**Background**

Warehouses with US pallets want a mobile robot to carry them between conveyor stations of different heights, without a forklift. They need a top module for the robot: a powered roller deck on a lift, which sets itself to the station's height and rolls the pallet on or off.

**Goals**

- Carry a pallet of 1219 x 1016 mm, lengthwise, with 800 kg in all.
- Serve stations 560 to 780 mm above the floor, within 3 mm, even with the load 100 mm off centre.
- Full lift in 15 s or less. Pallet speed at least 0.15 m/s, both ways.
- 300,000 loaded lifts.

**Constraints**

- The carrier's deck is 320 mm above the floor and 1350 x 920 mm, with four M12 threads on 1060 x 590 mm. Carriers are rated 1000 kg or 1350 kg, module included. The full payload is wanted on both.
- Supply from the carrier: 48 V, 700 W continuous.
- Outline within 1600 x 1300 mm.
- Indoor use, dusty floors, people close by. No gap over 5 mm beside a running roller. 25 mm of finger room wherever the deck comes down outside the base (ISO 13854). The lifting gear is closed off at every height.
- An emergency stop at every corner, which stops the vehicle too. Loss of power must not drop the load.
- Service staff must be able to secure the raised, empty deck.
- 80 modules a year, middle-priced. The maker is a sheet-metal and machine shop, with tooling money for one small tool at most.

# The design

**1. What the brief asks of the lift**

Stations at 560 to 780 mm put the roller tops 240 to 460 mm above the carrier. I take 225 to 475 mm, a stroke of 250 mm, so uneven floors cost no station.

The lift raises the pallet, a deck of about 180 kg and half the weight of the linkage: (800 + 182 + 46) x 9.81 = 10.1 kN. A second case governs the frame: a full pallet whose weight passes over an end roller.

**2. Scissors, spread by cams**

- *Upright screws* need their stroke plus a nut and bearing: 220 + about 90 = 310 mm. Only 240 mm is there.
- *Scissors with a screw on the sliding feet* fit, but with the rollers at 240 mm the arms lie at only 5.3 degrees: 10.1 / tan 5.3° is about 109 kN.
- *Scissors spread near their centre pin* win. A carriage with four rollers is pulled between the arms and runs on a cam on each arm's edge.

The arms measure 900 mm between end pins. Lowered, the stack is 38 (pivot height) + 68 (arm rise) + 35 (rail) + 4 (gap) + 80 (roller) = 225 mm.

The cam is a spiral, so the arms turn evenly with the carriage. Its 200 mm of travel lifts the deck 1.28 mm per mm at the bottom and 1.20 at the top. The pull stays at 12 to 13 kN, and one current limit guards the whole stroke.

The drive can only push the deck up. It comes down by its weight and stays behind on anything in its way. Once free it would drop on to the cams, so the control stops the screw as soon as the height sensor lags behind the encoder.

**3. The lift drive**

- Screw: 32 x 10 mm ball screw with a 47.1 kN nut. It works in tension, so it cannot buckle. A load-bearing safety nut backs up the balls.
- Torque: 12.9 kN x 10 mm / (2π x 0.9) = 23 N m. Through 30:1 at 90% that is 0.85 N m, and a 400 W motor gives 1.27 N m.
- Speed: 3000 / 30 = 100 rpm, or 16.7 mm/s of carriage. The stroke takes 12 s.
- Brake: full load asks 0.68 N m at the motor without friction. The spring-applied brake holds 2 N m.
- Thrust: three 25 x 52 x 15 bearings, two in tandem for the pull, 88 kN static.
- Cam rollers: raised, each carries 12.1 / (4 x sin 13.5°) = 13 kN. The arms are 20 mm C45. Their cams must be induction-hardened 4 mm deep, because a crowned roller stresses the steel below its surface; the model doesn't state that yet.
- Pins: 30 mm 42CrMo4, at 150 to 160 MPa under rated load against a yield of 750.
- Yoke and carriage: milled 7075 beams, 80 x 80 mm at the middle and tapered towards the pins.

**4. Rollers and their drive**

Fourteen rollers of 80 mm give a bed of 1318 mm for the 1219 mm pallet; a 1050 mm face suits its 1016 mm width. With the whole pallet on one roller, the 80 x 2 tube sees about 120 MPa.

A motor in every roller would mean fourteen motors, drivers and cables. One 250 W motor with 72:1 does it by chain. Rolling drag of 5% is 392 N, or 16 N m at the roller; the drive gives 40. Speed is 3000 / 72 rpm on 80 mm, 0.17 m/s.

Roller pitch is ten pitches of 06B chain, 95.25 mm, so the short loops need no tensioners. Loops alternate between the two sides, so each roller end carries a single sprocket and the chains fit in the 45 mm between roller face and rail face. Only the motor's chain is adjusted, by slots that let the motor slide 4 mm.

**5. Deck frame**

Two folded side beams carry the axles in open slots, so a roller lifts out. Two 60 x 40 x 4 tubes of S355 join the beams and sit on the scissors' upper rails, whose screws go in from below, into flow-drilled threads. The load enters outside the rails and bows the tubes up towards the rollers, so 5 mm is left above them; tipping uses about 4.

**6. Keeping hands out**

- A slotted 2 mm sheet lies between the rollers. Ribs under it rest on two combs, so a hand cannot press it on to a roller.
- A bellows closes off the lift at every height. It is clamped under the deck and by a two-part rim on the base.
- The skirts' floors slope up towards the rim to leave finger room when lowered.
- Round the bellows' head, lips on the skirts and end panels, plates in the skirts' ends and wide corners on the apron, the sheet that holds the bellows, keep fingers from the rollers.
- Two props swing up under the cross tubes for service.

**7. Supply, stops and cables**

A closed box on the base holds fuses, contactors, drivers and control board. Four stop buttons in series act on the carrier's stop circuit. Its safe outputs, through a relay, drop both contactors and the brakes' supply, so the brakes close.

Four cables rise to the deck in an energy chain of 37.5 mm radius; 6.5 mm motor cable bends there at 5.8 diameters and the 7 mm sensor cable at 5.4, so both must be chain cable made for that. The lift motor's cables pass round the base pivot and up a trough on one arm.

**8. Making, at 80 a year**

- Laser and brake: pan, beams, covers, skirts, boxes. Bends and flat blanks only, no press tools.
- Laser, then mill and ream: arms and rails in 20 mm plate, where only seats, tracks and cams need accuracy.
- Turning: shafts, pins, spacers, sprocket heads.
- Sawn stock: tubes, posts, ribs, trim strips.
- Moulding: only the rail noses, in PA6-GF30. Turned over, one shape fits all four corners, so one small mould serves 320 a year.
- Bought: gearmotors, screw, bearings, bushes, chains, bellows, sensors, switchgear.

**9. Assembly and service**

1. Weld and coat the base and deck frame. Fit props, control box, height sensor and energy chain to the base.
2. Build yoke, carriage, screw and gearmotor; add arms, shafts and rollers round them.
3. Bolt the scissors down and fit the upper rails.
4. Clamp the bellows to the deck frame on the bench, then lower both over the lift. Swing the props up, hold up the bellows' foot and bolt the frame to the upper rails from below.
5. Fit the roller drive, drop in the rollers, close the chains.
6. Fit stop boxes, noses, guard, covers and skirts, and last the rim.

For service, the rim comes off and the bellows lifts.

**10. Check against the brief**

- Pallet size: met, on a bed of 1318 x 1050 mm. 800 kg: met for the lift by the sums above, missed by the end rollers' bearings (see the weak spots); to be proved under load.
- Station heights: met, 545 to 795 mm.
- Within 3 mm: to be tested with a centred load. Missed at 100 mm off centre, where I estimate 5 mm at the deck's edges; scissors are soft in roll. The whole lift, guide rods included, must be at least 5 / 2 = 2.5 times as stiff in roll, to keep 1 mm of the 3 for positioning and for errors in that estimate; which parts to thicken has to be worked out, and it adds weight.
- Lift time: met, 12 s. Pallet speed: met, 0.17 m/s.
- 300,000 lifts: to be tested. The thrust bearings are estimated at 580,000.
- Carriers: met on the 1350 kg one, with 800 + 320 = 1120 kg before the lift is stiffened. Missed on the 1000 kg one: at about 290 kg the module leaves 710 kg. A sum by groups gives nearer 320 kg, so the first one must be weighed. Would the buyer take about 1000 - 320 = 680 kg there, less what the stiffer lift adds?
- Mounting: met; the base measures 1264 x 870 mm, with its four holes on 1060 x 590 mm.
- Power: not shown with both motors running; (7 + 6.5) x 48 + 1.6 x 24 = 686 W, plus a few watts lost in the converter, is too near 700 for estimated currents. Unless measured currents confirm it, the control must run one motor at a time, which takes 10 x 48 + 1.6 x 24 = 518 W at most.
- Outline: met, 1435 x 1160 mm over noses and stop buttons.
- Roller gaps: met, from above with 3.3 mm at the end panels. From below, slots of 11 to 34 mm round the bellows' head would lead up to the rollers without the lips, end plates and wide corners. These leave 431 - 427 = 4 mm between skirts and apron, 446 - 442 = 4 mm between apron and stop boxes, 564 - 560 = 4 mm between skirts and stop boxes, 353 - 350 = 3 mm under the end panels, and 5 mm at most where they meet.
- Finger room: met with the deck empty, not shown with a full load off centre. Under the skirts' sloping floors 29.9 mm is left with no load. A full load off centre can press them up to 5 mm lower, which takes 5 x cos 29° = 4.4 mm and leaves 25.5, only a hair above 25 and on an estimated sag. That is why the rim is only 36 mm high: at 44 mm, 18.5 would be left. Work it out again with the stiffer lift, then measure it on the first module, loaded that way.
- Lifting gear closed off: met at the sides, by the bellows. Slots of 5 mm at most lead over its head; the reach there is to be tested.
- Dusty floors: to be tested.
- Stops and loss of power: laid out as asked; to be tested under load.
- Securing the deck: met for the empty deck only. Each prop carries (182 + 46) x 9.81 / 2 = 1.1 kN; even with its top free to sway it would buckle only at π² x 210,000 x 1280 / (2 x 319)² = 6.5 kN.
- Cost: not costed; quotes are needed before release. Tooling: met, one small mould.

Weak spots: the cross tubes see about 115 MPa in their top wall if a full pallet tips over an end roller. That roller's two 6202 bearings then carry 800 x 9.81 / 2 = 3.9 kN each, slightly above their static rating of about 3.75 kN; with the load 100 mm off centre, one carries 7.85 x (533.5 + 100) / 1067 = 4.7 kN. The end rollers must get stronger bearings, and heads to suit, before release. The cross tubes are of S355 instead of S235, for 355 / 235 = 1.5 times the yield. At drilled holes that would hardly delay fatigue: rail screws from above would need 16 mm driver holes, which take 32 of the top wall's 60 mm and bring it to about 200 MPa, where fatigue class 90 gives 2,000,000 x (90 / 200)³ = 180,000 passes. So the screws go in from below. The test of 300,000 lifts must still roll a full pallet over the end rollers each time.

**11. Next**

The model below doesn't have the stiffer lift or the stronger end bearings yet.

1. Settle the roll stiffness and the end rollers' bearings, and test both off centre; test the full load, the stops, the stop of a lagging deck and loss of power. No release without these.
2. Ask the buyer about the 680 kg, less the added weight. Until then, release for the 1350 kg carrier only.

design.py (build123d, millimetres) builds the pieces and their assembly, and ends with product, the parts list, where each made piece names the folder of its shop programs. Its other words: bodies: what moves as one, the first standing still; joins: how the copies of a body hold; joints: a tree, each at 0 in the pose drawn; stops: copies that meet at the end of a range; loops: pins that close a linkage; couples: gears, screws, belts and cables; followers: pushed along until they touch; cables: drawn only; order: each copy with the way it comes from, and how far; show: about six seconds of the product at work; stands: false if it is held, hung or bolted down; mounted: what a wall, door or bench holds; slings: cloth or cord fast to two bodies; part_of: the larger machine; carries: the load of its use; yearly: how many are made in a year; spec: the ratings, loads, sizes and flows of such a product; drives: what moves each axis; tools: tool points with their payload. Part 1 of 4:

FILE: design.py
"""Pallet roller top module with a scissor lift, for a mobile robot; it stands fully raised on the carrier's deck."""

import math

from build123d import *


X, Y, Z = Vector(1, 0, 0), Vector(0, 1, 0), Vector(0, 0, 1)
SIDES = (1, -1)
UP, DOWN = (Align.CENTER, Align.CENTER, Align.MIN), (Align.CENTER, Align.CENTER, Align.MAX)
PITCH = {3: 0.5, 4: 0.7, 5: 0.8, 6: 1, 8: 1.25, 12: 1.75}  # ISO metric coarse
CORE = {3: 2.5, 4: 3.3, 5: 4.2, 6: 5, 8: 6.8, 12: 10.2}
CLEAR = {3: 3.4, 4: 4.5, 5: 5.5, 6: 6.6, 8: 9}
LEAD_IN = 0.5
PRESS, RUN = 0.06, 0.03  # on the shaft's diameter
CLINCH_HOLE, STUD_HOLE, STANDOFF_HOLE = 5.4, 4, {3: 4.2, 4: 7.1}  # for self-clinching M4 nuts and studs, and standoffs
CIRCLIP = (28.6, 1.5, 3.5, 5, 4, 4.2, 2)  # DIN 471, 30: groove, thickness, back; the lugs' height, width, gap and holes
CIRCLIP_PLAY = 0.1  # the groove is so much wider than the ring

# Outline
LENGTH, WIDTH, HEIGHT, STROKE = 1435, 1160, 475, 250
PAYLOAD = 800

# Roller chain and sprockets: ISO 606 06B-1
CHAIN_PITCH, CHAIN_ROLLER, CHAIN_PLATE_H, CHAIN_INNER, CHAIN_OUTER, CHAIN_PIN, CHAIN_PIN_L = 9.525, 6.35, 8.26, 5.72, 10.7, 3.28, 13.5
TEETH, TOOTH_W, TIP_D = 18, 5.3, 58.5
PITCH_R = CHAIN_PITCH / 2 / math.sin(math.pi / TEETH)
CHAIN_Y, CHAIN_SPAN = 534.5, 10

# Rollers
ROLLERS, ROLLER_D, ROLLER_FACE, ROLLER_WALL = 14, 80, 1050, 2
ROLLER_PITCH = CHAIN_SPAN * CHAIN_PITCH
ROLLER_Z = HEIGHT - ROLLER_D / 2
ROLLER_XS = [(k - (ROLLERS - 1) / 2) * ROLLER_PITCH for k in range(ROLLERS)]
HEAD_LIP, HEAD_ROUND, HEAD_PLUG, HEAD_PLUG_D, HEAD_NECK_D, HEAD_L, HEAD_BORE = 3, 2.5, 8, 75.9, 44, 17, 29  # sprocket head
HEAD_RECESS = (68, 5)
HEAD_Y = ROLLER_FACE / 2 - HEAD_LIP
HEAD_TEETH_Z = CHAIN_Y - HEAD_Y
ROLLER_BEARING, HEAD_SEAT_D = (15, 35, 11), 34.98  # 6202 in an N7 seat
AXLE_D, AXLE_FLATS, AXLE_HALF, AXLE_SPACER_D = 15, 12, 552, 20
ROLLER_PLAY, AXLE_PLAY = 1, 0.7  # at each end, for the sawn tubes and the welded frame

# Side beams and deck frame
BEAM_Y, BEAM_T, BEAM_R, BEAM_HALF, BEAM_DEEP_HALF, BEAM_FLANGE = 544, 4, 4, 680, 556, 36
BEAM_TOP, BEAM_STEP, BEAM_BOTTOM = 467, 362, 304
BEAM_OUT = BEAM_Y + BEAM_T
AXLE_SLOT, AXLE_SLOT_LEAD, AXLE_SHOULDER = AXLE_FLATS + 0.5, 2, BEAM_Y - AXLE_PLAY
BOSS_D, BOSS_L, BOSS_X, BOSS_Z = 30, 18, 5 * ROLLER_PITCH, 407  # M12 for swivel hoist rings, behind the rail covers
TUBE_X, TUBE_W, TUBE_H, TUBE_WALL, TUBE_COLLAR = 530, 60, 40, 4, (10.5, 4)  # the collar that flow drilling leaves inside
TUBE_GAP, RAIL_GAP = 5, 4  # under the rollers: a load bows the cross tubes and the deck rails up towards them
TUBE_Z = HEIGHT - ROLLER_D - TUBE_GAP - TUBE_H
COMB_Y, COMB_T, COMB_HALF, COMB_BOTTOM, COMB_WAIST, COMB_GAP = 364, 3, 576, 336, 366, 3
APRON_T, APRON_END = 3, (62, 442)  # its ends are wider, to leave 4 beside the stop boxes

# Finger guard
GUARD_Z, GUARD_T, GUARD_FLANGE, SLOT_W, SLOT_L, SLOT_R = 471, 2, 28, 51, 1056, 6
GUARD_SCREW_XS, GUARD_SCREW_Z = [k * 3 * ROLLER_PITCH for k in range(-2, 3)], 457
RIB_T, RIB_H, RIB_L, SHORT_RIB_L = 2, 20, ROLLER_FACE, 2 * (COMB_Y - COMB_GAP)
RIB_XS = [x + ROLLER_PITCH / 2 for x in ROLLER_XS[:-1]]

# Rail covers, bright strips and skirts
RAIL_FACE, COVER_Z, COVER_T, COVER_R, SEAM = 570, 381, 1.5, 3, 0.5
TRIM_H = 8
TRIM_Z = COVER_Z - TRIM_H / 2
TRIM_NOTCH = (30, 14)  # round the motor sprocket's hub
TRIM_SCREW_XS, TRIM_THREAD, COVER_SCREW_XS, COVER_SCREW_Y = (-610, -260, 260, 610), 10, (-480, -160, 160, 480), 557.5
SKIRT_FACE, SKIRT_HALF, SKIRT_T, SKIRT_TAB, POCKET_Y = 565, 562, 2, 14, 432
SKIRT_Z = BEAM_BOTTOM - SKIRT_T
SKIRT_SLOT, SKIRT_SLOT_AT = (30, 3), (410, 33)
SKIRT_SCREW_XS, SKIRT_SCREW_Y = (-480, -160, 160, 480), 522
SKIRT_KINK, SKIRT_RISE = 468, 20  # lowered, the floor leaves 25 for a finger on the rim, even with a full load off centre
SKIRT_LIP, SKIRT_END = 46, (15, 18)  # the lip's top, beside the apron; the end plates' height, and the width of their high part

# Noses, end panels and stop boxes
NOSE_L, NOSE_H, NOSE_RAMP, NOSE_TIP, NOSE_ROUND = LENGTH / 2 - BEAM_HALF, GUARD_Z - COVER_Z, 5, (-15, 6), 2
NOSE_Z = (GUARD_Z + COVER_Z) / 2
NOSE_LAND, NOSE_WALL, NOSE_SLOPE, NOSE_SHIELD, NOSE_TONGUE, NOSE_SCREWS = 1.5, 3, math.tan(math.radians(0.6)), 19, (30, 32), (8, 21)
PANEL_X, PANEL_T, PANEL_H, PANEL_TOP, PANEL_FOOT, PANEL_LIP = 700, 2, 62, 39, 80, (4, 9)
PANEL_HALF = SLOT_L / 2 - SEAM
BOX_FACE, BOX_Z, BOX_L, BOX_T, BOX_R, BOX_FLANGE = 550, 314, 136, 2, 6, (68, 26)
BOX_INNER = 446  # lowered, the box leaves 32 for a finger on the rim
BOX_SCREWS, BOX_SCREW_Y, BOX_PILLAR = (20, 56), 430, (669, 536)
PILLAR_FLATS, PILLAR_L, PILLAR_THREAD = 8, BEAM_STEP - BOX_Z - BOX_T, 10
STOP_X, STOP_Z, STOP_HOLE, STOP_HEAD, STOP_RING, STOP_TRAVEL = 644, 343, 22.3, 35, 52, 5  # IEC 60947-5-1 hole
STOP_RISE = WIDTH / 2 - BOX_FACE

# Base
RIM_L, RIM_W, RIM_H, RIM_T, RIM_R, RIM_MITRE = 632, 435, 36, 2, 4, 30
RIM_SCREW_XS, RIM_SCREW_Y, RIM_SCREW_Z, RIM_SINK = [k * 280 for k in range(-2, 3)], 115, 14, 6.8  # flush
PAN_T, PAN_FLANGE, PAN_MITRE = 3, 24, 27
PAN_WINDOWS = (((-270, 0), 264, 470), ((160, 0), 500, 480))
PAD_T, PAD_W, PAD_L, PAD_Y, MOUNT_Y, MOUNT_HOLE = 8, 56, 130, 300, 295, 13.5  # M12 into the carrier
POST_T, POST_W, POST_Y = 20, 30, 255
POST_H = TUBE_Z - STROKE - PAN_T - PAD_T
PROP_T, PROP_W, PROP_HEEL, PROP_SWING, PROP_GAP, PROP_HOLE = 8, 30, 25, 93, 5, 10.3  # service props
PROP_Z = PAN_T + PAD_T + PROP_W / 2
PROP_L = TUBE_Z - PROP_GAP - PROP_Z
PROP_SCREW, PROP_SHIM = (10, 10, 13, 16, 7), (10.1, 16, 1.5)  # ISO 7379: shoulder and its length, thread's length, head and its height; DIN 988

# Bellows and its clamp bars
BELLOWS_L, BELLOWS_W, BELLOWS_MITRE, FOLDS, FOLD_DEPTH, FOLD_WALL = 624, 427, 27, 30, 16, 2
BELLOWS_H = TUBE_Z - APRON_T - PAN_FLANGE
LIP_W, LIP_T, COLLAR_H, BAR_W, BAR_T, BAR_INSET = 41, 1, 20, 20, 4, 30
BAR_XS, BAR_YS, BAR_LONG, BAR_SHORT = (-470, -160, 160, 470), (-220, 220), 1160, 760
CLAMP_POINTS = [(x, s * (BELLOWS_W - BAR_INSET)) for s in SIDES for x in BAR_XS] + [(s * (BELLOWS_L - BAR_INSET), y) for s in SIDES for y in BAR_YS]

# Scissors
ARM, ARM_T, ARM_END_R, ARM_BACK, ARM_BELLY, INNER_Y, OUTER_Y = 450, 20, 28, ((0, 45), (370, 36)), 36, 280, 311
TROUGH_SCREWS, ARM_TOOLING = ((-345, 0), (-160, 0)), ((110, 8), (290, 20))
PIVOT_X, LOW_Z = -440, 38
PIN_D, BUSH_D, BUSH_L, BUSH_FLANGE_D, BUSH_FLANGE = 30, 34, 26, 42, 2
SHAFT_D, JOURNAL_D, SHAFT_HALF, SPACER_D = 32, 25, 352, 38
WHEEL, WHEEL_PLAY = (25, 52, 25), 0.2  # NUTR 25
PIVOT_RING = (JOURNAL_D, PIN_D, 26.5)  # a needle bearing's inner ring, IR 25 x 30 x 26.5
END_WASHER_D, END_WASHER_T, END_SINK, END_THREAD = 36, 8, 18, 20  # M8 countersunk, ISO 10642
RAIL_Y, RAIL_T, RAIL_HALF, RAIL_TAIL, RAIL_BACK, RAIL_FRONT, RAIL_EAR, RAIL_SCREW = 340, 20, 494, 558, 35, 33, 12, 13
RAIL_WINDOWS, RAIL_WINDOW = (-280, -25, 230), (235, 40)
HIGH_Z = HEIGHT - ROLLER_D - RAIL_GAP - RAIL_BACK
DECK_RAIL_HALF, CREST_X, CREST_H = 498, ROLLER_XS[-3], 13  # over its track, the deck rail rises on both sides of a roller
SHOULDER_Y = RAIL_Y - RAIL_T / 2 - BUSH_FLANGE - 0.1
OVERTRAVEL = 3
RAISED, LOWERED = (math.asin((HIGH_Z - LOW_Z - drop) / (2 * ARM)) for drop in (0, STROKE))
FOOT_X, FOOT_X_LOW = (PIVOT_X + 2 * ARM * math.cos(a) for a in (RAISED, LOWERED))
CENTRE = Vector((PIVOT_X + FOOT_X) / 2, 0, (LOW_Z + HIGH_Z) / 2)

# Cam: a spiral on each arm's edge, on which the carriage's rollers run. The arms turn evenly with the carriage's travel,
# so the deck rises 1.28 to 1.20 mm for each mm of it, and a rated load pulls with 13 kN at most on the screw
CAM_WHEEL = (30, 62, 29)  # NUTR 30
CARRIAGE_X, TRAVEL, RUN_ON = 168, 200, 4
CAM_LEAD = TRAVEL / (RAISED - LOWERED)
CAM_XS, CAM_ROUND = range(150, 391, 40), 20

# Yoke, carriage and lift drive
YOKE_W, YOKE_H, YOKE_TIP, YOKE_FLAT = 80, 80, 50, 135
UNDERSIZE, BELL_THREAD, SWITCH_THREAD, NUT_THREAD, CLAMP_THREAD = 0.4, 16, 13, 21, 10  # drilled so much under before reaming; depths of threads
YOKE_HALF = INNER_Y - ARM_T / 2 - BUSH_FLANGE - 0.1
CAM_WHEEL_YS = [(INNER_Y + OUTER_Y + s * CAM_WHEEL[2]) / 2 for s in (-1, 1)]
CARRIAGE_HALF = CAM_WHEEL_YS[0] - CAM_WHEEL[2] / 2 - 0.1
PIN_L, PIN_END, PIN_GROOVE_Y = 125, 328.4, CAM_WHEEL_YS[1] + CAM_WHEEL[2] / 2 + 0.1
PIN_SEAT = PIN_L + CARRIAGE_HALF - PIN_END
ROD_D, ROD_Y, ROD_SEAT_D, ROD_SEAT, ROD_BUSH_D, ROD_BUSH_L = 20, 70, 18, 50, 23, 25
ROD_L = ROD_SEAT + CARRIAGE_X + TRAVEL + RUN_ON  # a washer on its end stops the carriage
THRUST_BEARING, THRUST_COUNT, THRUST_DEPTH, THRUST_CLEAR = (25, 52, 15), 3, 50, 42  # 7602025: two in tandem take the pull, the third faces them
SCREW_D, SCREW_LEAD, SCREW_L, JOURNAL_L, DRIVE_D, DRIVE_L = 32, 10, 425, 60, 20, 25
SCREW_X = THRUST_DEPTH - YOKE_W / 2
NUT_D, NUT_L, NUT_FLANGE_D, NUT_FLANGE, NUT_FLATS, NUT_PCD, SAFETY_NUT_L = 50, 90, 80, 12, 62, 65, 36  # DIN 69051
NUT_HOLES = [(NUT_PCD / 2 * math.cos(math.radians(a)), NUT_PCD / 2 * math.sin(math.radians(a))) for a in (0, 45, 135, 180, 225, 315)]
KEY_W, KEY_L, KEY_DEPTH, KEYWAY_TOP = 6, 20, 3.5, 12.8  # DIN 6885
KEY_TOP = DRIVE_D / 2 - KEY_DEPTH + KEY_W
COUPLING_D, COUPLING_GAP, SPIDER_T, COUPLING_SCREW_Z = 40, 16, 12, 10  # jaw coupling, size 19
BELL_D, BELL_L, BELL_BORE, BELL_FLANGE_D, BELL_FLANGE, BELL_SINK, PILOT_D, PILOT_H = 88, 87, 44, 122, 12, 19, 60, 3
THRUST_L = THRUST_COUNT * THRUST_BEARING[2]
BELL_SPIGOT = THRUST_DEPTH - THRUST_L
BELL_HOLES, SINK_D = [(s * 48, t * 22) for s in SIDES for t in SIDES], 11
GEAR_PCD, GEAR_D, GEAR_L, GEAR_SHAFT_L, MOTOR_SQUARE, MOTOR_L, BRAKE_L, ENCODER_L = 70, 80, 115, 36, 80, 85, 38, 25
GEAR_HOLES = [(GEAR_PCD / 2 * math.cos(math.radians(a)), GEAR_PCD / 2 * math.sin(math.radians(a))) for a in range(45, 360, 90)]
GEAR_X = -YOKE_W / 2 - BELL_L
LOCK_NUT_D, LOCK_NUT_H = 38, 12
SWITCH_Y, SWITCH_ARM_T, SWITCH_ARM_W, SWITCH_ARM_H, SWITCH_ARM_ENDS = 78, 2, 204, 16, (-32, 424)
SWITCH_ARM_SCREWS = [(s * 22, t * 60) for s in SIDES for t in SIDES]
SWITCH, SWITCH_HOLES, SWITCH_SET = (16, 28, 14), 9, 8
SWITCH_BEYOND = 4  # the switches stand beyond the carriage's edges at the ends of its travel, and are set to trip 2 past it
SWITCH_XS = (CARRIAGE_X - YOKE_W / 2 - SWITCH_BEYOND, CARRIAGE_X + TRAVEL + YOKE_W / 2 + SWITCH_BEYOND)

# Roller drive
DRIVE_Z = ROLLER_Z - ROLLER_PITCH * math.sin(math.radians(60))
PLATE_Y, PLATE_T, PLATE_L, PLATE_H, PLATE_PILOT, PLATE_SINK = 520, 6, 166, 76, 36, 13.5
PLATE_BOLTS, TENSION = [(s * 70, z) for s in SIDES for z in (8, -24)], 4
ANGLE_BOX, ANGLE_HOLES, ANGLE_KEY_L = 70, [(s * 24, t * 24) for s in SIDES for t in SIDES], 25
ANGLE_HUB_D, ANGLE_HUB_L, ANGLE_SCREW_Z = 43, 28, 14  # the stock 18-tooth sprocket
ROLL_MOTOR_D, ROLL_MOTOR_L = 65, 215
SPACER_L = BEAM_Y - PLATE_Y - PLATE_T

# Sensors and electrics
EYE, EYE_HOLES, EYE_LENS, EYE_WINDOW = (11, 20, 31), (6, 24), 5, 8
CARGO_X, CARGO_Z, DOCK_X, DOCK_Z, DOCK_SPACER = 6 * ROLLER_PITCH, 434, 596, 321, 20
JUNCTION, JUNCTION_Z, JUNCTION_PLUG, JUNCTION_SCREW_X, JUNCTION_SCREW_Z = (200, 68, 38), 331, 35, 70, 344
TRAY_X, TRAY_L, TRAY_HALF, TRAY_T = -417, 297, 266, 2
TRAY_TOP = PAN_T + TRAY_T
TRAY_STUDS = [(x, s * 259) for x in (-400, -145) for s in SIDES]
# The lid is high over the switchgear, dips under the lowered lift motor, and rises again over the drivers and the board
LID_T, LID_HALF, LID_HIGH, LID_LOW, VALLEY_HALF, LID_POST, LID_EAVES = 1, 251, 108, 48, 55, 22, 3
VALLEY_Z = PAN_T + LID_POST
LID_SCREWS = [(x, s * 46) for x in (-350, -138) for s in SIDES]
POWER_SOCKET_Y, SIGNAL_SOCKET_YS, SOCKET_Z = -235, (-100, -75), 31
GROMMET_HOLE, GROMMET_BORE, GROMMET_D, GROMMET_FLANGE, GROMMET_LIP, GROMMET_Z = 12, 8, 16, 2, 0.7, 17
GROMMETS = {"lift motor": 238, "lift encoder": 220, "lift brake": 202, "limits": 184, "height": 166, "sensors": 148, "roller motor": 120, "roller signals": 94, "stop": 76}
DIN_X, DIN_Y, DIN_L, DIN_H, DIN_SCREWS = -280, -170, 264, 7.5, (-90, 90)  # EN 60715 top-hat rail 35 x 7.5
FUSE_X, CONTACTOR_XS, LIMITER_X, CONVERTER_X, RELAY_X = -179, (-229.5, -275.5), -316.5, -361, -399
AMPLIFIER, AMPLIFIER_X, AMPLIFIER_YS, AMPLIFIER_SCREW = (76, 72, 34), -330, (211, 104), 46  # lift, rollers
BOARD_L, BOARD_W, BOARD_T, BOARD_AT, BOARD_POST = 110, 140, 1.6, (-185, 157), 12
BOARD_HOLES = [(s * (BOARD_L / 2 - 5), t * (BOARD_W / 2 - 5)) for s in SIDES for t in SIDES]
BOARD_PLUGS = {"relay": (-30, -62), "supply": (0, -62), "carrier": (27, -62), "lift driver": (-47, 42), "roller driver": (-47, -38), "deck": (-47, -9), "height": (-47, 9)}
REEL, REEL_AT, REEL_SCREW = (50, 50, 55), (-TUBE_X, GROMMETS["height"]), 33
# The energy chain to the deck: outer width and height, walls, pitch and bend radius; its brackets' length and holes
DRAG_W, DRAG_H, DRAG_SIDE, DRAG_BAR, DRAG_PITCH, DRAG_R, DRAG_END, DRAG_SCREWS = 47, 15, 3.5, 2.3, 20, 37.5, 40, (16, 31)
DRAG_X, DRAG_Y = -546, -10
DRAG_LOW, DRAG_HIGH = PAN_T + DRAG_H / 2, TUBE_Z - DRAG_H / 2
MOTOR_CABLE_D = 6.5  # 4 x 1 chain cable, thin enough for the energy chain's bend and the turn round the base pivot
# The cables to the yoke lie in a trough on an inner arm, and a clamp on the yoke takes those of the motor
TROUGH_T, TROUGH_W, TROUGH_FOOT, TROUGH_FLOOR, TROUGH_LIP, TROUGH_ENDS = 1.5, 35, -10, 25, 12, (-370, -130)
CLAMP, CLAMP_Y, CLAMP_BORE_Z, CLAMP_SCREW, CLAMP_BORES = (52, 16, 12), 125, 5.5, 20, {"lift motor": (0, MOTOR_CABLE_D), "lift encoder": (-12, 5), "lift brake": (12, 4)}
DIN_STUDS = [(DIN_X + x, DIN_Y) for x in DIN_SCREWS]
DRIVER_STUDS = [(AMPLIFIER_X + s * AMPLIFIER_SCREW, y) for y in AMPLIFIER_YS for s in SIDES]
BOARD_POSTS = [(BOARD_AT[0] + x, BOARD_AT[1] + y) for x, y in BOARD_HOLES]
REEL_STUDS = [(REEL_AT[0], REEL_AT[1] + s * REEL_SCREW) for s in SIDES]
DRAG_HOLES = [(DRAG_X, DRAG_Y + y) for y in DRAG_SCREWS]


def facing(point, way, across=None):
    """A place whose z axis points that way."""
    return Location(Plane(origin=point, z_dir=way, x_dir=across))


def bent(points, thickness, radius):
    """The section of a folded sheet: its middle line, with bends of that inside radius."""
    with BuildSketch() as section:
        with BuildLine():
            FilletPolyline(*points, radius=radius + thickness / 2)
        trace(line_width=thickness)
    return section.sketch


def octagon(x, y, mitre, inset=0):
    """The corners of a rectangle of those half sizes with mitred corners, set in by inset."""
    x, y, mitre = x - inset, y - inset, mitre - inset * (2 - math.sqrt(2))
    half = [(x, mitre - y), (x, y - mitre), (x - mitre, y), (mitre - x, y)]
    return half + [(-u, -v) for u, v in half]


def blind(diameter, depth, point=140):
    """A drilled hole with its point, at each of the current places."""
    Cylinder(diameter / 2, depth, align=DOWN, mode=Mode.SUBTRACT)
    with Locations((0, 0, -depth)):
        Cone(0, diameter / 2, diameter / 2 * math.tan(math.radians(90 - point / 2)), align=DOWN, mode=Mode.SUBTRACT)


def tapped(size, depth):
    """A blind thread with the drill's run-out, at each of the current places."""
    Cylinder(size / 2, depth, align=DOWN, mode=Mode.SUBTRACT)
    blind(CORE[size], depth + 3 * PITCH[size])


def lead_in(diameter):
    """The chamfer at a bore's mouth, at each of the current places."""
    Cone(diameter / 2, diameter / 2 + LEAD_IN, LEAD_IN, align=DOWN, mode=Mode.SUBTRACT)


def turned(outline):
    """The half section of a turned piece, from (radius, z) corners."""
    with BuildSketch(Plane.XZ) as section:
        Polygon(*outline, align=None)
    return section.sketch


def on_cam(x, above=CAM_WHEEL[1] / 2):
    """A point of the arm, so far above the cam roller's middle when the carriage stands at x."""
    turn, slope = RAISED - (x - CARRIAGE_X) / CAM_LEAD, math.atan(x / CAM_LEAD)
    p = (Vector(x, 0) + Vector(0, above).rotate(Axis.Z, math.degrees(slope))).rotate(Axis.Z, -math.degrees(turn))
    return p.X, p.Y


# Base

def make_base_pan():
    x, y, h, bend = RIM_L - RIM_T - LIP_T, RIM_W - RIM_T - LIP_T, PAN_T / 2, 2 * PAN_T
    with BuildPart() as pan:
        with BuildSketch():
            Polygon(*octagon(x - bend, y - bend, PAN_MITRE), align=None)
        extrude(amount=PAN_T)
        for plane, half, run in ((Plane.XZ, x, y), (Plane.YZ, y, x)):
            with BuildSketch(plane):
                add(bent([(h - half, PAN_FLANGE), (h - half, h), (half - h, h), (half - h, PAN_FLANGE)], PAN_T, PAN_T))
            extrude(amount=run - bend - PAN_MITRE, both=True)
        with BuildSketch():
            for middle, length, width in PAN_WINDOWS:  # the carrier's leads come up here
                with Locations(middle):
                    RectangleRounded(length, width, 30)
            with Locations(*[(s * TUBE_X, t * MOUNT_Y) for s in SIDES for t in SIDES]):
                Circle(MOUNT_HOLE / 2)
            with Locations(*[(s * TUBE_X + u * RAIL_SCREW, t * RAIL_Y) for s in SIDES for t in SIDES for u in SIDES]):
                Circle(CLEAR[8] / 2)
            with Locations(*TRAY_STUDS, *REEL_STUDS, *DRAG_HOLES):
                Circle(STUD_HOLE / 2)
        extrude(amount=PAN_T, mode=Mode.SUBTRACT)
        with Locations(*rim_screw_places(RIM_T + LIP_T)):
            Hole(3 / 2, PAN_T + 1)  # M3
    return pan.part


def rim_screw_places(inset=0):
    return [facing((x, s * (RIM_W - inset), RIM_SCREW_Z), s * Y) for s in SIDES for x in RIM_SCREW_XS] + [
        facing((s * (RIM_L - inset), t * RIM_SCREW_Y, RIM_SCREW_Z), s * X) for s in SIDES for t in SIDES]


def make_rim_half():  # it clamps the bellows' collar; with the rim off, the bellows lifts clear of the drive and the electrics
    corners = octagon(RIM_L, RIM_W, RIM_MITRE, RIM_T / 2)[1:5]
    with BuildPart() as rim:
        with BuildSketch():
            add(bent([(corners[0][0], SEAM), *corners, (corners[-1][0], SEAM)], RIM_T, RIM_R))
        extrude(amount=RIM_H)
        with Locations(*rim_screw_places()):
            CounterSinkHole(CLEAR[3] / 2, RIM_SINK / 2, RIM_T + 1, counter_sink_angle=90)
    return rim.part


def make_foot_pad():
    with BuildPart() as pad:
        with BuildSketch():
            RectangleRounded(PAD_W, PAD_L, 5)
            with Locations((0, MOUNT_Y - PAD_Y)):
                Circle(MOUNT_HOLE / 2, mode=Mode.SUBTRACT)
            with Locations(*[(s * RAIL_SCREW, RAIL_Y - PAD_Y) for s in SIDES]):
                Circle(8 / 2, mode=Mode.SUBTRACT)  # M8
        extrude(amount=PAD_T)
    return pad.part


def make_stop_post():  # the lowered deck rests on four of these; at the top, the ends of the rails' tracks stop it
    with BuildPart() as post:
        Box(POST_T, POST_W, POST_H, align=UP)
        with Locations(facing((0, 0, PROP_W / 2), X)):
            Hole(8 / 2)  # M8, for a service prop
    return post.part


def make_service_prop():  # about its pivot, folded; swung up past upright, it stands on its heel under a cross tube
    r, up = PROP_W / 2, Vector(0, 1).rotate(Axis.Z, -PROP_SWING)
    heel = up * -r + up.rotate(Axis.Z, 90) * PROP_HEEL
    with BuildPart() as prop:
        with BuildSketch():
            with BuildLine():
                RadiusArc(up * -r, (0, -r), -r)
                Polyline((0, -r), *[((PROP_L - y * up.Y) / up.X, y) for y in (-r, r)], (PROP_W, r), heel + up * (r / 2), heel, up * -r)
            make_face()
            Circle(PROP_HOLE / 2, mode=Mode.SUBTRACT)
        extrude(amount=PROP_T)
    return prop.part


def make_pillar():  # it holds a stop box's outer side
    with BuildPart() as pillar:
        with BuildSketch():
            RegularPolygon(PILLAR_FLATS / 2, 6, major_radius=False)
        extrude(amount=PILLAR_L)
        with Locations((0, 0, PILLAR_L), facing((0, 0, 0), -Z)):
            tapped(4, PILLAR_THREAD)
    return pillar.part


def make_clamp_bar(length, holes):
    with BuildPart() as bar:
        Box(length, BAR_W, BAR_T, align=UP)
        with Locations(*[(x, 0) for x in holes]):
            Hole(CLEAR[4] / 2)
    return bar.part


def make_side_clamp_bar():
    return make_clamp_bar(BAR_LONG, BAR_XS)


def make_end_clamp_bar():
    return make_clamp_bar(BAR_SHORT, BAR_YS)


# Scissors

def make_rail(step, bottom, top, tail_bottom, tail_top, crest=0):
    """A rail about the height of its pivot: the bush's seat at one end, the roller's track at the other."""
    half = [(step, bottom), (step, tail_bottom), (RAIL_TAIL, tail_bottom), (RAIL_TAIL, tail_top), (step, tail_top), (step, top)]
    half = half[2:] if tail_bottom == bottom else half
    with BuildPart() as rail:
        with BuildSketch(Plane.XZ) as outline:
            Polygon(*half, *[(-x, z) for x, z in reversed(half)], align=None)
            if crest:
                with Locations((CREST_X, top)):
                    Trapezoid(2 * (step - CREST_X), crest, 45, align=(Align.CENTER, Align.MIN))
                with Locations((CREST_X, ROLLER_Z - HIGH_Z)):
                    Circle(ROLLER_D / 2 + RAIL_GAP, mode=Mode.SUBTRACT)
            fillet(outline.vertices(), 3)
            with Locations(*[(x, (bottom + top) / 2) for x in RAIL_WINDOWS]):
                SlotOverall(*RAIL_WINDOW, mode=Mode.SUBTRACT)
            with Locations(((FOOT_X + FOOT_X_LOW) / 2, 0)):
                SlotCenterToCenter(FOOT_X_LOW - FOOT_X + 2 * OVERTRAVEL, WHEEL[1] + WHEEL_PLAY, mode=Mode.SUBTRACT)
            with Locations((PIVOT_X, 0)):
                Circle(BUSH_D / 2, mode=Mode.SUBTRACT)  # H7
        extrude(amount=RAIL_T / 2, both=True)
        with Locations(*[facing((PIVOT_X, s * RAIL_T / 2, 0), s * Y) for s in SIDES]):
            lead_in(BUSH_D)
    return rail.part


RAIL_SCREW_XS = [s * TUBE_X + t * RAIL_SCREW for s in SIDES for t in SIDES]


def make_base_rail():
    seat = PAN_T + PAD_T - LOW_Z
    with BuildPart() as rail:
        add(make_rail(RAIL_HALF, -RAIL_BACK, RAIL_FRONT, seat, seat + RAIL_EAR))
        with Locations(*[(x, 0, 0) for x in RAIL_SCREW_XS]):
            Hole(CLEAR[8] / 2)
    return rail.part


def make_deck_rail():
    with BuildPart() as rail:
        add(make_rail(DECK_RAIL_HALF, -RAIL_FRONT, RAIL_BACK, -RAIL_FRONT, TUBE_Z - HIGH_Z, CREST_H))
        with Locations(*[(x, 0, 0) for x in RAIL_SCREW_XS]):
            Hole(CLEAR[8] / 2)
    return rail.part


ARM_SEATS = [(-ARM, JOURNAL_D), (0, BUSH_D), (ARM, JOURNAL_D)]


def make_scissor_arm():  # about its centre pin, the cam below
    cam = [on_cam(x) for x in CAM_XS]
    with BuildPart() as arm:
        with BuildSketch(Plane.XZ) as outline:
            with BuildLine():
                tail = CenterArc((-ARM, 0), ARM_END_R, 92, 177)
                tip = CenterArc((ARM, 0), ARM_END_R, -114, 199)
                Polyline(tail @ 1, (0, -ARM_BELLY), cam[0])
                for k in range(0, len(cam) - 1, 2):
                    ThreePointArc(*cam[k:k + 3])
                Line(cam[-1], tip @ 0)
                Polyline(tip @ 1, *reversed(ARM_BACK), tail @ 0)
            make_face()
            fillet([outline.vertices().sort_by_distance(end)[0] for end in (cam[0], cam[-1])], CAM_ROUND)
            with Locations((-ARM, 0), (ARM, 0)):
                Circle(JOURNAL_D / 2, mode=Mode.SUBTRACT)  # H7
            Circle(BUSH_D / 2, mode=Mode.SUBTRACT)  # H7
            with Locations(*TROUGH_SCREWS, *ARM_TOOLING):
                Circle(6 / 2, mode=Mode.SUBTRACT)  # M6
        extrude(amount=ARM_T / 2, both=True)
        for x, seat in ARM_SEATS:
            with Locations(*[facing((x, s * ARM_T / 2, 0), s * Y) for s in SIDES]):
                lead_in(seat)
    return arm.part


def make_cable_trough():  # about the arm's inner face
    h, floor, (start, end) = TROUGH_T / 2, TROUGH_FLOOR - TROUGH_T / 2, TROUGH_ENDS
    with BuildPart() as trough:
        with BuildSketch(Plane.YZ.offset(start)):
            add(bent([(-h, TROUGH_FOOT), (-h, floor), (h - TROUGH_W, floor), (h - TROUGH_W, TROUGH_FLOOR + TROUGH_LIP)], TROUGH_T, TROUGH_T))
        extrude(amount=end - start)
        with Locations(*[facing((x, 0, z), Y) for x, z in TROUGH_SCREWS]):
            Hole(CLEAR[6] / 2, TROUGH_T)
    return trough.part


def shaft_outline(arm_y):
    """One end of a cross shaft: the shoulder, and the journal on which an end screw clamps arm, spacer and ring."""
    journal, c = (JOURNAL_D - RUN) / 2, LEAD_IN
    return [(SHAFT_D / 2, arm_y - ARM_T / 2), (journal, arm_y - ARM_T / 2), (journal, SHAFT_HALF - c), (journal - c, SHAFT_HALF), (0, SHAFT_HALF)]


def make_cross_shaft(arm_y):
    end = shaft_outline(arm_y)
    with BuildPart() as shaft:
        revolve(turned([(r, -z) for r, z in reversed(end)] + end), Axis.Z)
        with Locations(*[facing((0, 0, s * SHAFT_HALF), s * Z) for s in SIDES]):
            tapped(8, END_THREAD)
    return shaft.part


def make_inner_shaft():
    return make_cross_shaft(INNER_Y)


def make_outer_shaft():
    return make_cross_shaft(OUTER_Y)


def make_sleeve(bore, outside, length):
    with BuildPart() as sleeve:
        Cylinder(outside / 2, length, align=UP)
        Hole(bore / 2)
    return sleeve.part


ARM_SPACER = (PIN_D + 0.2, BUSH_FLANGE_D, OUTER_Y - INNER_Y - BUSH_L - 0.2)
INNER_SPACER, OUTER_SPACER = ((JOURNAL_D + 0.2, SPACER_D, SHOULDER_Y - y - ARM_T / 2) for y in (INNER_Y, OUTER_Y))


def make_arm_spacer():
    return make_sleeve(*ARM_SPACER)


def make_inner_spacer():
    return make_sleeve(*INNER_SPACER)


def make_outer_spacer():
    return make_sleeve(*OUTER_SPACER)


def make_end_washer():
    with BuildPart() as washer:
        Cylinder(END_WASHER_D / 2, END_WASHER_T, align=UP)
        with Locations((0, 0, END_WASHER_T)):
            CounterSinkHole(CLEAR[8] / 2, END_SINK / 2, counter_sink_angle=90)
    return washer.part


# Lift drive

def yoke_plan(half):
    side = [(YOKE_TIP / 2, -half), (YOKE_W / 2, -YOKE_FLAT), (YOKE_W / 2, YOKE_FLAT), (YOKE_TIP / 2, half)]
    return side + [(-x, -y) for x, y in side]


def make_pin_beam(half):
    """A beam that tapers to its ends, bored there for two pins."""
    with BuildPart() as beam:
        with BuildSketch():
            Polygon(*yoke_plan(half), align=None)
        extrude(amount=YOKE_H / 2, both=True)
        with Locations(*[facing((0, s * half, 0), s * Y) for s in SIDES]):
            Cylinder(PIN_D / 2, PIN_L + half - PIN_END, align=DOWN, mode=Mode.SUBTRACT)  # H7
            blind(PIN_D - UNDERSIZE, PIN_L + half - PIN_END, 118)
            lead_in(PIN_D)
    return beam.part


def make_yoke():  # it hangs on the centre pins and takes the screw's thrust
    with BuildPart() as yoke:
        add(make_pin_beam(YOKE_HALF))
        with Locations(facing((-YOKE_W / 2, 0, 0), -X)):
            Hole(THRUST_CLEAR / 2, YOKE_W)
            Hole(THRUST_BEARING[1] / 2, THRUST_DEPTH)  # H7
            lead_in(THRUST_BEARING[1])
        with Locations(*[facing((YOKE_W / 2, s * ROD_Y, 0), X) for s in SIDES]):
            Hole(ROD_SEAT_D / 2, ROD_SEAT + 1)  # H7
            blind(ROD_SEAT_D - UNDERSIZE, ROD_SEAT + 2)
            lead_in(ROD_SEAT_D)
        with Locations(*[facing((-YOKE_W / 2, y, z), -X) for y, z in BELL_HOLES]):
            tapped(6, BELL_THREAD)
        with Locations(*[facing((-YOKE_W / 2, CLAMP_Y, s * CLAMP_SCREW), -X) for s in SIDES]):
            tapped(4, CLAMP_THREAD)
        with Locations(*[(x, y, YOKE_H / 2) for x, y in SWITCH_ARM_SCREWS]):
            tapped(6, SWITCH_THREAD)
    return yoke.part


def make_carriage():
    with BuildPart() as carriage:
        add(make_pin_beam(CARRIAGE_HALF))
        with Locations(*[facing((s * YOKE_W / 2, 0, 0), s * X, Y) for s in SIDES]):
            Hole(NUT_D / 2, YOKE_W)  # H7
            with Locations((-ROD_Y, 0), (ROD_Y, 0)):
                Hole(ROD_BUSH_D / 2, YOKE_W)  # H7
                lead_in(ROD_BUSH_D)
        with Locations(facing((YOKE_W / 2, 0, 0), X, Y)):
            lead_in(NUT_D)
            with Locations(*NUT_HOLES):
                tapped(8, NUT_THREAD)
    return carriage.part


PIN_OUTLINE = [(0, 0), (PIN_D / 2 - LEAD_IN, 0), ((PIN_D + PRESS) / 2, 2), ((PIN_D + PRESS) / 2, PIN_SEAT), ((PIN_D - RUN) / 2, PIN_SEAT + 0.5),
               ((PIN_D - RUN) / 2, PIN_L - LEAD_IN), ((PIN_D - RUN) / 2 - LEAD_IN, PIN_L), (0, PIN_L)]


def make_trunnion_pin():
    with BuildPart() as pin:
        revolve(turned(PIN_OUTLINE), Axis.Z)
        with BuildSketch(Plane.XY.offset(PIN_L + PIN_GROOVE_Y - PIN_END)):  # the circlip's groove
            Circle(PIN_D)
            Circle(CIRCLIP[0] / 2, mode=Mode.SUBTRACT)
        extrude(amount=CIRCLIP[1] + CIRCLIP_PLAY, mode=Mode.SUBTRACT)
    return pin.part


def make_guide_rod():  # its turned end is pressed into the yoke
    with BuildPart() as rod:
        Cylinder((ROD_SEAT_D + PRESS) / 2, ROD_SEAT, align=UP)
        with Locations((0, 0, ROD_SEAT)):
            Cylinder(ROD_D / 2, ROD_L - ROD_SEAT, align=UP)
        ends = rod.edges().filter_by(GeomType.CIRCLE).sort_by(Axis.Z)
        chamfer([ends[0], ends[-1]], LEAD_IN)
        with Locations((0, 0, ROD_L)):
            tapped(8, END_THREAD)
    return rod.part


BELL_SPIGOT_D = THRUST_BEARING[1] - RUN


def make_bell_housing():  # its spigot clamps the thrust bearings' outer rings
    with BuildPart() as bell:
        Cylinder(BELL_D / 2, BELL_L, align=DOWN)
        Cylinder(BELL_FLANGE_D / 2, BELL_FLANGE, align=DOWN)
        Cylinder(BELL_SPIGOT_D / 2, BELL_SPIGOT, align=UP)
        chamfer(bell.edges().group_by(Axis.Z)[-1], LEAD_IN)
        Hole(BELL_BORE / 2)
        with Locations(facing((0, 0, -BELL_L), -Z)):
            Hole(PILOT_D / 2, PILOT_H + 1)  # H7, for the gearbox's pilot
            lead_in(PILOT_D)
        with Locations(*GEAR_HOLES):
            Hole(CLEAR[6] / 2)
            Cylinder(SINK_D / 2, BELL_SINK, align=DOWN, mode=Mode.SUBTRACT)
        with Locations(*BELL_HOLES):
            Hole(CLEAR[6] / 2, BELL_FLANGE)
    return bell.part


def make_switch_arm():  # a channel that also roofs the screw and the rods, about the underside of its web; the switches are set along their slots
    h, y, (start, end) = SWITCH_ARM_T / 2, (SWITCH_ARM_W - SWITCH_ARM_T) / 2, SWITCH_ARM_ENDS
    with BuildPart() as arm:
        with BuildSketch(Plane.YZ.offset(start)):
            add(bent([(-y, SWITCH_ARM_T - SWITCH_ARM_H), (-y, h), (y, h), (y, SWITCH_ARM_T - SWITCH_ARM_H)], SWITCH_ARM_T, SWITCH_ARM_T))
        extrude(amount=end - start)
        with BuildSketch():
            with Locations(*SWITCH_ARM_SCREWS):
                Circle(CLEAR[6] / 2)
            with Locations(*[(x, SWITCH_Y + s * SWITCH_HOLES) for x in SWITCH_XS for s in SIDES]):
                SlotCenterToCenter(SWITCH_SET, CLEAR[3])
        extrude(amount=SWITCH_ARM_T, mode=Mode.SUBTRACT)
    return arm.part


# Deck frame

def make_side_beam():  # about the rollers' height, on its inner face
    h, bottom, step, top = BEAM_T / 2, BEAM_BOTTOM - ROLLER_Z, BEAM_STEP - ROLLER_Z, BEAM_TOP - ROLLER_Z
    with BuildPart() as beam:
        with BuildSketch(Plane.YZ):
            add(bent([(-BEAM_FLANGE, bottom + h), (h, bottom + h), (h, top)], BEAM_T, BEAM_R))
        extrude(amount=BEAM_DEEP_HALF, both=True)
        with Locations((0, h, step)):
            Box(2 * BEAM_HALF, BEAM_T, top - step, align=UP)
        with BuildSketch(Plane.XZ):
            with Locations(*[(x, 0) for x in ROLLER_XS]):  # the axles drop in
                side = [(AXLE_SLOT / 2, -AXLE_D / 2), (AXLE_SLOT / 2, top - AXLE_SLOT_LEAD), (AXLE_SLOT / 2 + AXLE_SLOT_LEAD, top)]
                Polygon(*side, *[(-x, z) for x, z in reversed(side)], align=None)
            with Locations(*[(s * BOSS_X, BOSS_Z - ROLLER_Z) for s in SIDES]):
                Circle(MOUNT_HOLE / 2)
            with Locations(*[(x, GUARD_SCREW_Z - ROLLER_Z) for x in GUARD_SCREW_XS], *[(s * (BEAM_HALF - x), NOSE_Z - ROLLER_Z) for s in SIDES for x in NOSE_SCREWS]):
                Circle(4 / 2)  # M4
            with Locations(*[(s * JUNCTION_SCREW_X, JUNCTION_SCREW_Z - ROLLER_Z) for s in SIDES]):
                Circle(CLEAR[5] / 2)
            with Locations(*[(x, TRIM_Z - ROLLER_Z) for x in TRIM_SCREW_XS]):
                Circle(CLEAR[4] / 2)
            with Locations((0, DRIVE_Z - ROLLER_Z)):  # the motor slides down to tension its chain
                SlotCenterToCenter(TENSION, ANGLE_HUB_D + 6, rotation=90)
                with Locations(*PLATE_BOLTS):
                    SlotCenterToCenter(TENSION, CLEAR[6], rotation=90)
        extrude(amount=-BEAM_T, mode=Mode.SUBTRACT)
        with Locations(*[(x, SKIRT_SCREW_Y - BEAM_Y, bottom) for x in SKIRT_SCREW_XS]):
            Hole(4 / 2, BEAM_T)  # M4
    return beam.part


def make_lifting_boss():  # M12; the module, or the deck alone off its cams, is hoisted by four of these
    return make_sleeve(12, BOSS_D, BOSS_L)


def make_cross_tube():
    with BuildPart() as tube:
        with BuildSketch(Plane.XZ):
            RectangleRounded(TUBE_W, TUBE_H, 2 * TUBE_WALL)
            RectangleRounded(TUBE_W - 2 * TUBE_WALL, TUBE_H - 2 * TUBE_WALL, TUBE_WALL, mode=Mode.SUBTRACT)
        extrude(amount=BEAM_Y, both=True)
        with Locations(*[(s * RAIL_SCREW, t * RAIL_Y, -TUBE_H / 2) for s in SIDES for t in SIDES]):
            Cylinder(TUBE_COLLAR[0] / 2, TUBE_WALL + TUBE_COLLAR[1], align=UP)
            Cylinder(8 / 2, TUBE_H / 2, align=UP, mode=Mode.SUBTRACT)  # M8, flow-drilled from below; the top wall stays whole
        with Locations(*[(x + TUBE_X, y) for x, y in DRAG_HOLES]):
            Cylinder(4 / 2, TUBE_H, align=DOWN, mode=Mode.SUBTRACT)  # M4, for the energy chain
        with Locations((0, REEL_AT[1])):
            Cylinder(4 / 2, TUBE_H, align=DOWN, mode=Mode.SUBTRACT)  # M4, for the height sensor's wire
    return tube.part


def make_comb():  # its fingers carry the guard's ribs between the rollers
    bottom, waist, top, pocket = COMB_BOTTOM - ROLLER_Z, COMB_WAIST - ROLLER_Z, GUARD_Z - GUARD_T - ROLLER_Z, ROLLER_D + 2 * COMB_GAP
    half = [(TUBE_X - 100, waist), (TUBE_X - 50, bottom), (COMB_HALF, bottom), (COMB_HALF, top)]
    with BuildPart() as comb:
        with BuildSketch(Plane.XZ):
            Polygon(*half, *[(-x, z) for x, z in reversed(half)], align=None)
            with Locations(*[(x, pocket / 2) for x in ROLLER_XS[1:-1]]):
                SlotCenterToCenter(pocket, pocket, rotation=90, mode=Mode.SUBTRACT)
            with Locations((0, top)):
                Rectangle(2 * ROLLER_XS[-2], 2 * RIB_H, mode=Mode.SUBTRACT)
            with Locations(*[(s * TUBE_X, TUBE_Z - ROLLER_Z) for s in SIDES]):
                Rectangle(TUBE_W + 0.4, ROLLER_Z - TUBE_Z - COMB_GAP * 7, align=(Align.CENTER, Align.MIN), mode=Mode.SUBTRACT)
            with Locations(*[(s * CARGO_X, CARGO_Z + z - ROLLER_Z) for s in SIDES for z in EYE_HOLES]):
                Circle(CLEAR[3] / 2, mode=Mode.SUBTRACT)
        extrude(amount=COMB_T / 2, both=True)
    return comb.part


def make_apron():  # the bellows' head is clamped under it
    with BuildPart() as apron:
        with BuildSketch():
            Polygon(*octagon(BELLOWS_L, BELLOWS_W, BELLOWS_MITRE), align=None)
            with Locations(*[(s * (BELLOWS_L - APRON_END[0] / 2), 0) for s in SIDES]):
                Rectangle(APRON_END[0], 2 * APRON_END[1])
            RectangleRounded(2 * (BELLOWS_L - LIP_W), 2 * (BELLOWS_W - LIP_W), 10, mode=Mode.SUBTRACT)
            with Locations(*CLAMP_POINTS):
                Circle(CLINCH_HOLE / 2, mode=Mode.SUBTRACT)
        extrude(amount=APRON_T)
    return apron.part


def make_end_panel():  # about the lower edge of its face
    h, ear = PANEL_T / 2, PANEL_FOOT - (PANEL_X - BEAM_HALF) - 4
    with BuildPart() as panel:
        with BuildSketch(Plane.XZ):
            add(bent([(-PANEL_TOP, PANEL_H - h), (-h, PANEL_H - h), (-h, h), (-PANEL_FOOT, h)], PANEL_T, PANEL_T))
        extrude(amount=PANEL_HALF, both=True)
        with BuildSketch(Plane.XZ):  # the foot's lip narrows the slot over the apron
            lip = -PANEL_FOOT - PANEL_LIP[0]
            add(bent([(-PANEL_FOOT, h), (lip, h), (lip, -PANEL_LIP[1])], PANEL_T, PANEL_T))
        extrude(amount=APRON_END[1], both=True)
        with Locations((ear / 2 - PANEL_FOOT, 0)):  # the foot reaches the side beams
            Box(ear, 2 * BEAM_Y, PANEL_T, align=UP)
        with Locations(*[(-x, s * BOX_SCREW_Y) for x in BOX_SCREWS for s in SIDES]):
            Hole(CLINCH_HOLE / 2, PANEL_T)
        with Locations(*[(BOX_PILLAR[0] - PANEL_X, s * BOX_PILLAR[1]) for s in SIDES]):
            Hole(STUD_HOLE / 2, PANEL_T)
    return panel.part


# Rollers

def make_roller_tube():
    with BuildPart() as tube:
        with BuildSketch():
            Circle(ROLLER_D / 2)
            Circle(ROLLER_D / 2 - ROLLER_WALL, mode=Mode.SUBTRACT)
        extrude(amount=HEAD_Y, both=True)
    return tube.part


def tooth_gap():
    """One gap of an ISO 606 sprocket, about +y: the roller's seat, each flank's arc and where it leaves the tips' circle."""
    seat, flank = 0.505 * CHAIN_ROLLER, 0.12 * CHAIN_ROLLER * (TEETH + 2)
    half_angle = math.radians(70 - 45 / TEETH)
    way = Vector(math.sin(half_angle), -math.cos(half_angle))
    root, centre = Vector(0, PITCH_R) + way * seat, Vector(0, PITCH_R) + way * (seat + flank)
    reach = TIP_D / 2 + 0.5
    turn = math.acos((centre.length ** 2 + reach ** 2 - flank ** 2) / (2 * centre.length * reach))
    return seat, flank, root, (centre.normalized() * reach).rotate(Axis.Z, math.degrees(turn))


def tooth_gaps():
    seat, flank, root, tip = tooth_gap()
    with BuildSketch() as gap:
        with BuildLine():
            ThreePointArc((-root.X, root.Y), (0, PITCH_R - seat), root)
            RadiusArc(root, tip, flank)
            Polyline(tip, (tip.X, TIP_D), (-tip.X, TIP_D), (-tip.X, tip.Y))
            RadiusArc((-tip.X, tip.Y), (-root.X, root.Y), flank)
        make_face()
    with BuildSketch() as gaps:
        with PolarLocations(0, TEETH):
            add(gap.sketch)
    return gaps.sketch


def tooth_outline(z):
    """The teeth's half section about z: they thin towards their tips."""
    w, r = TOOTH_W / 2, TIP_D / 2
    return [(r - 3, z - w), (r, z - w + 1), (r, z + w - 1), (r - 3, z + w)]


HEAD_SEAT_Z = HEAD_L - ROLLER_BEARING[2]


def make_sprocket_head():  # about the tube's end; only its rounded lip shows
    z0, z1, neck = HEAD_TEETH_Z - TOOTH_W / 2, HEAD_TEETH_Z + TOOTH_W / 2, HEAD_NECK_D / 2
    with BuildPart() as head:
        revolve(turned([(0, -HEAD_PLUG), (HEAD_PLUG_D / 2 - LEAD_IN, -HEAD_PLUG), (HEAD_PLUG_D / 2, LEAD_IN - HEAD_PLUG), (HEAD_PLUG_D / 2, 0), (ROLLER_D / 2, 0), (ROLLER_D / 2, HEAD_LIP),
                        (neck, HEAD_LIP), (neck, z0), *tooth_outline(HEAD_TEETH_Z), (neck, z1), (neck, HEAD_L), (0, HEAD_L)]), Axis.Z)
        fillet(head.edges().filter_by(GeomType.CIRCLE).group_by(SortBy.RADIUS)[-1].sort_by(Axis.Z)[-1], HEAD_ROUND)
        with BuildSketch(Plane.XY.offset(z0)):
            add(tooth_gaps())
        extrude(amount=TOOTH_W, mode=Mode.SUBTRACT)
        with Locations((0, 0, HEAD_L)):
            Hole(HEAD_BORE / 2)
            Hole(HEAD_SEAT_D / 2, ROLLER_BEARING[2])
            lead_in(HEAD_SEAT_D)
        with Locations(facing((0, 0, -HEAD_PLUG), -Z)):
            Hole(HEAD_RECESS[0] / 2, HEAD_RECESS[1])
    return head.part


def make_roller_axle():  # bright bar h9; the bearings float on it, and its flats lie in the beams' slots
    with BuildPart() as axle:
        Cylinder(AXLE_D / 2, 2 * AXLE_HALF)
        chamfer(axle.edges().filter_by(GeomType.CIRCLE), LEAD_IN)
        with Locations(*[facing((t * AXLE_FLATS, 0, s * AXLE_SHOULDER), s * Z, X) for s in SIDES for t in SIDES]):
            Box(AXLE_FLATS, AXLE_D, AXLE_HALF - AXLE_SHOULDER, align=UP, mode=Mode.SUBTRACT)
    return axle.part

AXLE_SPACER = (AXLE_D + 0.2, AXLE_SPACER_D, BEAM_Y - HEAD_Y - HEAD_L - ROLLER_PLAY)


def make_axle_spacer():
    return make_sleeve(*AXLE_SPACER)


def make_motor_plate():
    with BuildPart() as plate:
        with BuildSketch():
            RectangleRounded(PLATE_L, PLATE_H, 8)
            Circle(PLATE_PILOT / 2 + 0.15, mode=Mode.SUBTRACT)
            with Locations(*[(x, -z) for x, z in PLATE_BOLTS]):
                Circle(6 / 2, mode=Mode.SUBTRACT)  # M6
        extrude(amount=PLATE_T)
        with Locations(*[(x, y, PLATE_T) for x, y in ANGLE_HOLES]):
            CounterSinkHole(CLEAR[6] / 2, PLATE_SINK / 2, counter_sink_angle=90)
    return plate.part


# Covers

CARGO_Y = COMB_Y + COMB_T + EYE[1] / 2


def make_finger_guard():  # about the middle of its top; its flanges hold the axles down in their slots
    h, y = GUARD_T / 2, BEAM_OUT + GUARD_T / 2
    with BuildPart() as guard:
        with BuildSketch(Plane.YZ):
            add(bent([(-y, -GUARD_FLANGE), (-y, -h), (y, -h), (y, -GUARD_FLANGE)], GUARD_T, GUARD_T))
        extrude(amount=BEAM_HALF - SEAM, both=True)
        with BuildSketch():
            with Locations(*[(x, 0) for x in ROLLER_XS[1:-1]]):
                RectangleRounded(SLOT_W, SLOT_L, SLOT_R)
            with Locations(*[(s * (ROLLER_XS[-1] + SLOT_W), 0) for s in SIDES]):  # the end rollers lie open
                RectangleRounded(3 * SLOT_W, SLOT_L, SLOT_R)
            with Locations(*[(s * CARGO_X, EYE_LENS - CARGO_Y) for s in SIDES]):  # the cargo sensors' windows
                Circle(EYE_WINDOW / 2)
        extrude(amount=-GUARD_T, mode=Mode.SUBTRACT)
        with Locations(*[facing((x, y, GUARD_SCREW_Z - GUARD_Z), Y) for x in GUARD_SCREW_XS]):
            Hole(CLEAR[4] / 2, 3 * y)
    return guard.part


def make_rib(length):  # on edge, stitch-welded under a strip of the guard
    with BuildPart() as rib:
        Box(RIB_T, length, RIB_H, align=DOWN)
    return rib.part


def make_guard_rib():
    return make_rib(RIB_L)


def make_short_guard_rib():  # it ends at the combs, short of a cargo sensor
    return make_rib(SHORT_RIB_L)


def make_rail_cover():  # about the lower edge of its face
    h, top = COVER_T / 2, GUARD_Z - COVER_Z
    with BuildPart() as cover:
        with BuildSketch(Plane.YZ):
            add(bent([(BEAM_OUT + SEAM - RAIL_FACE, h), (-h, h), (-h, top - h), (BEAM_OUT + GUARD_T + SEAM - RAIL_FACE, top - h)], COVER_T, COVER_R))
        extrude(amount=BEAM_HALF - SEAM, both=True)
        with Locations(*[(x, COVER_SCREW_Y - RAIL_FACE) for x in COVER_SCREW_XS]):
            Hole(CLINCH_HOLE / 2, COVER_T)
    return cover.part


def make_trim_strip():  # about the face that lies on the beam
    with BuildPart() as strip:
        Box(2 * BEAM_HALF, RAIL_FACE - BEAM_OUT, TRIM_H, align=(Align.CENTER, Align.MIN, Align.CENTER))
        Box(*TRIM_NOTCH, TRIM_H, align=(Align.CENTER, Align.MIN, Align.CENTER), mode=Mode.SUBTRACT)
        with Locations(*[facing((x, 0, 0), -Y) for x in TRIM_SCREW_XS]):
            tapped(4, TRIM_THREAD)
        with Locations(*[(x, COVER_SCREW_Y - BEAM_OUT) for x in COVER_SCREW_XS]):
            Hole(CLEAR[4] / 2)
    return strip.part


def make_skirt():  # about the lower edge of its face; its floor shuts the side pocket
    h, top, bend = SKIRT_T / 2, COVER_Z - TRIM_H - SEAM - SKIRT_Z, 2 * SKIRT_T
    edge, kink = (POCKET_Y - SKIRT_FACE, h + SKIRT_RISE), (SKIRT_KINK - SKIRT_FACE, h)
    lip, step, end = (edge[0], SKIRT_LIP), edge[0] + SKIRT_END[1], -SKIRT_TAB - 1
    with BuildPart() as skirt:
        with BuildSketch(Plane.YZ):
            add(bent([lip, edge, kink, (-h, h), (-h, top)], SKIRT_T, SKIRT_T))
        extrude(amount=SKIRT_HALF - bend, both=True)
        with BuildSketch(Plane.YZ.offset(bend - SKIRT_HALF - SKIRT_T), Plane.YZ.offset(SKIRT_HALF - bend)):  # the end plates, towards the stop boxes
            Polygon(edge, kink, (end, h), (end, SKIRT_END[0]), (step, SKIRT_END[0]), (step, SKIRT_LIP), lip, align=None)
        extrude(amount=SKIRT_T)
        with BuildSketch(Plane.XY.offset(bend)):
            add(bent([(h - SKIRT_HALF, -SKIRT_TAB), (h - SKIRT_HALF, -h), (SKIRT_HALF - h, -h), (SKIRT_HALF - h, -SKIRT_TAB)], SKIRT_T, SKIRT_T))
        extrude(amount=top - bend)
        with BuildSketch(Plane.XZ):
            with Locations(SKIRT_SLOT_AT):
                SlotOverall(*SKIRT_SLOT)
        extrude(amount=SKIRT_T, mode=Mode.SUBTRACT)
        with Locations(*[(x, SKIRT_SCREW_Y - SKIRT_FACE) for x in SKIRT_SCREW_XS]):
            Hole(CLEAR[4] / 2, SKIRT_T)
    return skirt.part


NOSE_INNER, NOSE_OUTER = SLOT_L / 2 - BEAM_OUT, RAIL_FACE - BEAM_OUT


def nose_body(wall=0):
    """The nose's outside, or the room within that wall."""
    with BuildPart() as body:
        with BuildSketch() as plan:
            Polygon((0, NOSE_INNER + wall), (PANEL_X - BEAM_HALF - wall / 4, NOSE_INNER + wall + 0.5), (NOSE_L - wall, NOSE_TIP[0] + 0.8 * wall),
                    (NOSE_L - wall, NOSE_TIP[1] - 0.7 * wall), (0, NOSE_OUTER - 1.1 * wall), align=None)
            fillet(plan.vertices().group_by(Axis.X)[-1], NOSE_ROUND - wall / 3)
        extrude(amount=NOSE_H / 2, both=True)
        with BuildSketch(Plane.XZ):
            top = NOSE_H / 2 - wall
            Polygon((0, -top), (NOSE_LAND, -top), (NOSE_L, NOSE_RAMP - top), (NOSE_L, top - NOSE_RAMP), (NOSE_LAND, top), (0, top), align=None)
        extrude(amount=NOSE_L, both=True, mode=Mode.INTERSECT)
    return body.part


def nose_blade(y, length, height, onward=0):
    """A wall that stands out behind the nose, with draft; it may run onward inside as a rib."""
    ends = [(-length, length * NOSE_SLOPE), (onward, -onward * NOSE_SLOPE)]
    with BuildPart() as blade:
        for x, draft in ends:
            with BuildSketch(Plane.YZ.offset(x)), Locations((y + NOSE_WALL / 2, 0)):
                Rectangle(NOSE_WALL - 2 * draft, height - 2 * draft)
        loft()
    return blade.part


def make_nose():  # about the end of the beam's outer face; turned over, it fits all four corners
    with BuildPart() as rib:
        add(nose_blade(0, 0, NOSE_H, NOSE_L))
        add(nose_body(NOSE_WALL / 2), mode=Mode.INTERSECT)
    with BuildPart() as nose:
        add(nose_body())
        add(nose_body(NOSE_WALL), mode=Mode.SUBTRACT)
        add(rib.part)
        add(nose_blade(NOSE_INNER, NOSE_SHIELD, NOSE_H - 2 * (GUARD_T + SEAM)))  # shuts off the sprocket
        add(nose_blade(0, NOSE_TONGUE[0], NOSE_TONGUE[1]))  # the tongue
        with Locations(*[facing((-x, 0, 0), Y) for x in NOSE_SCREWS]):
            Hole(CLEAR[4] / 2, 2 * NOSE_WALL)
    return nose.part


DOCK_Y = BOX_INNER + BOX_T + DOCK_SPACER + EYE[1] / 2  # it looks down past the carrier's side, 460 from the middle
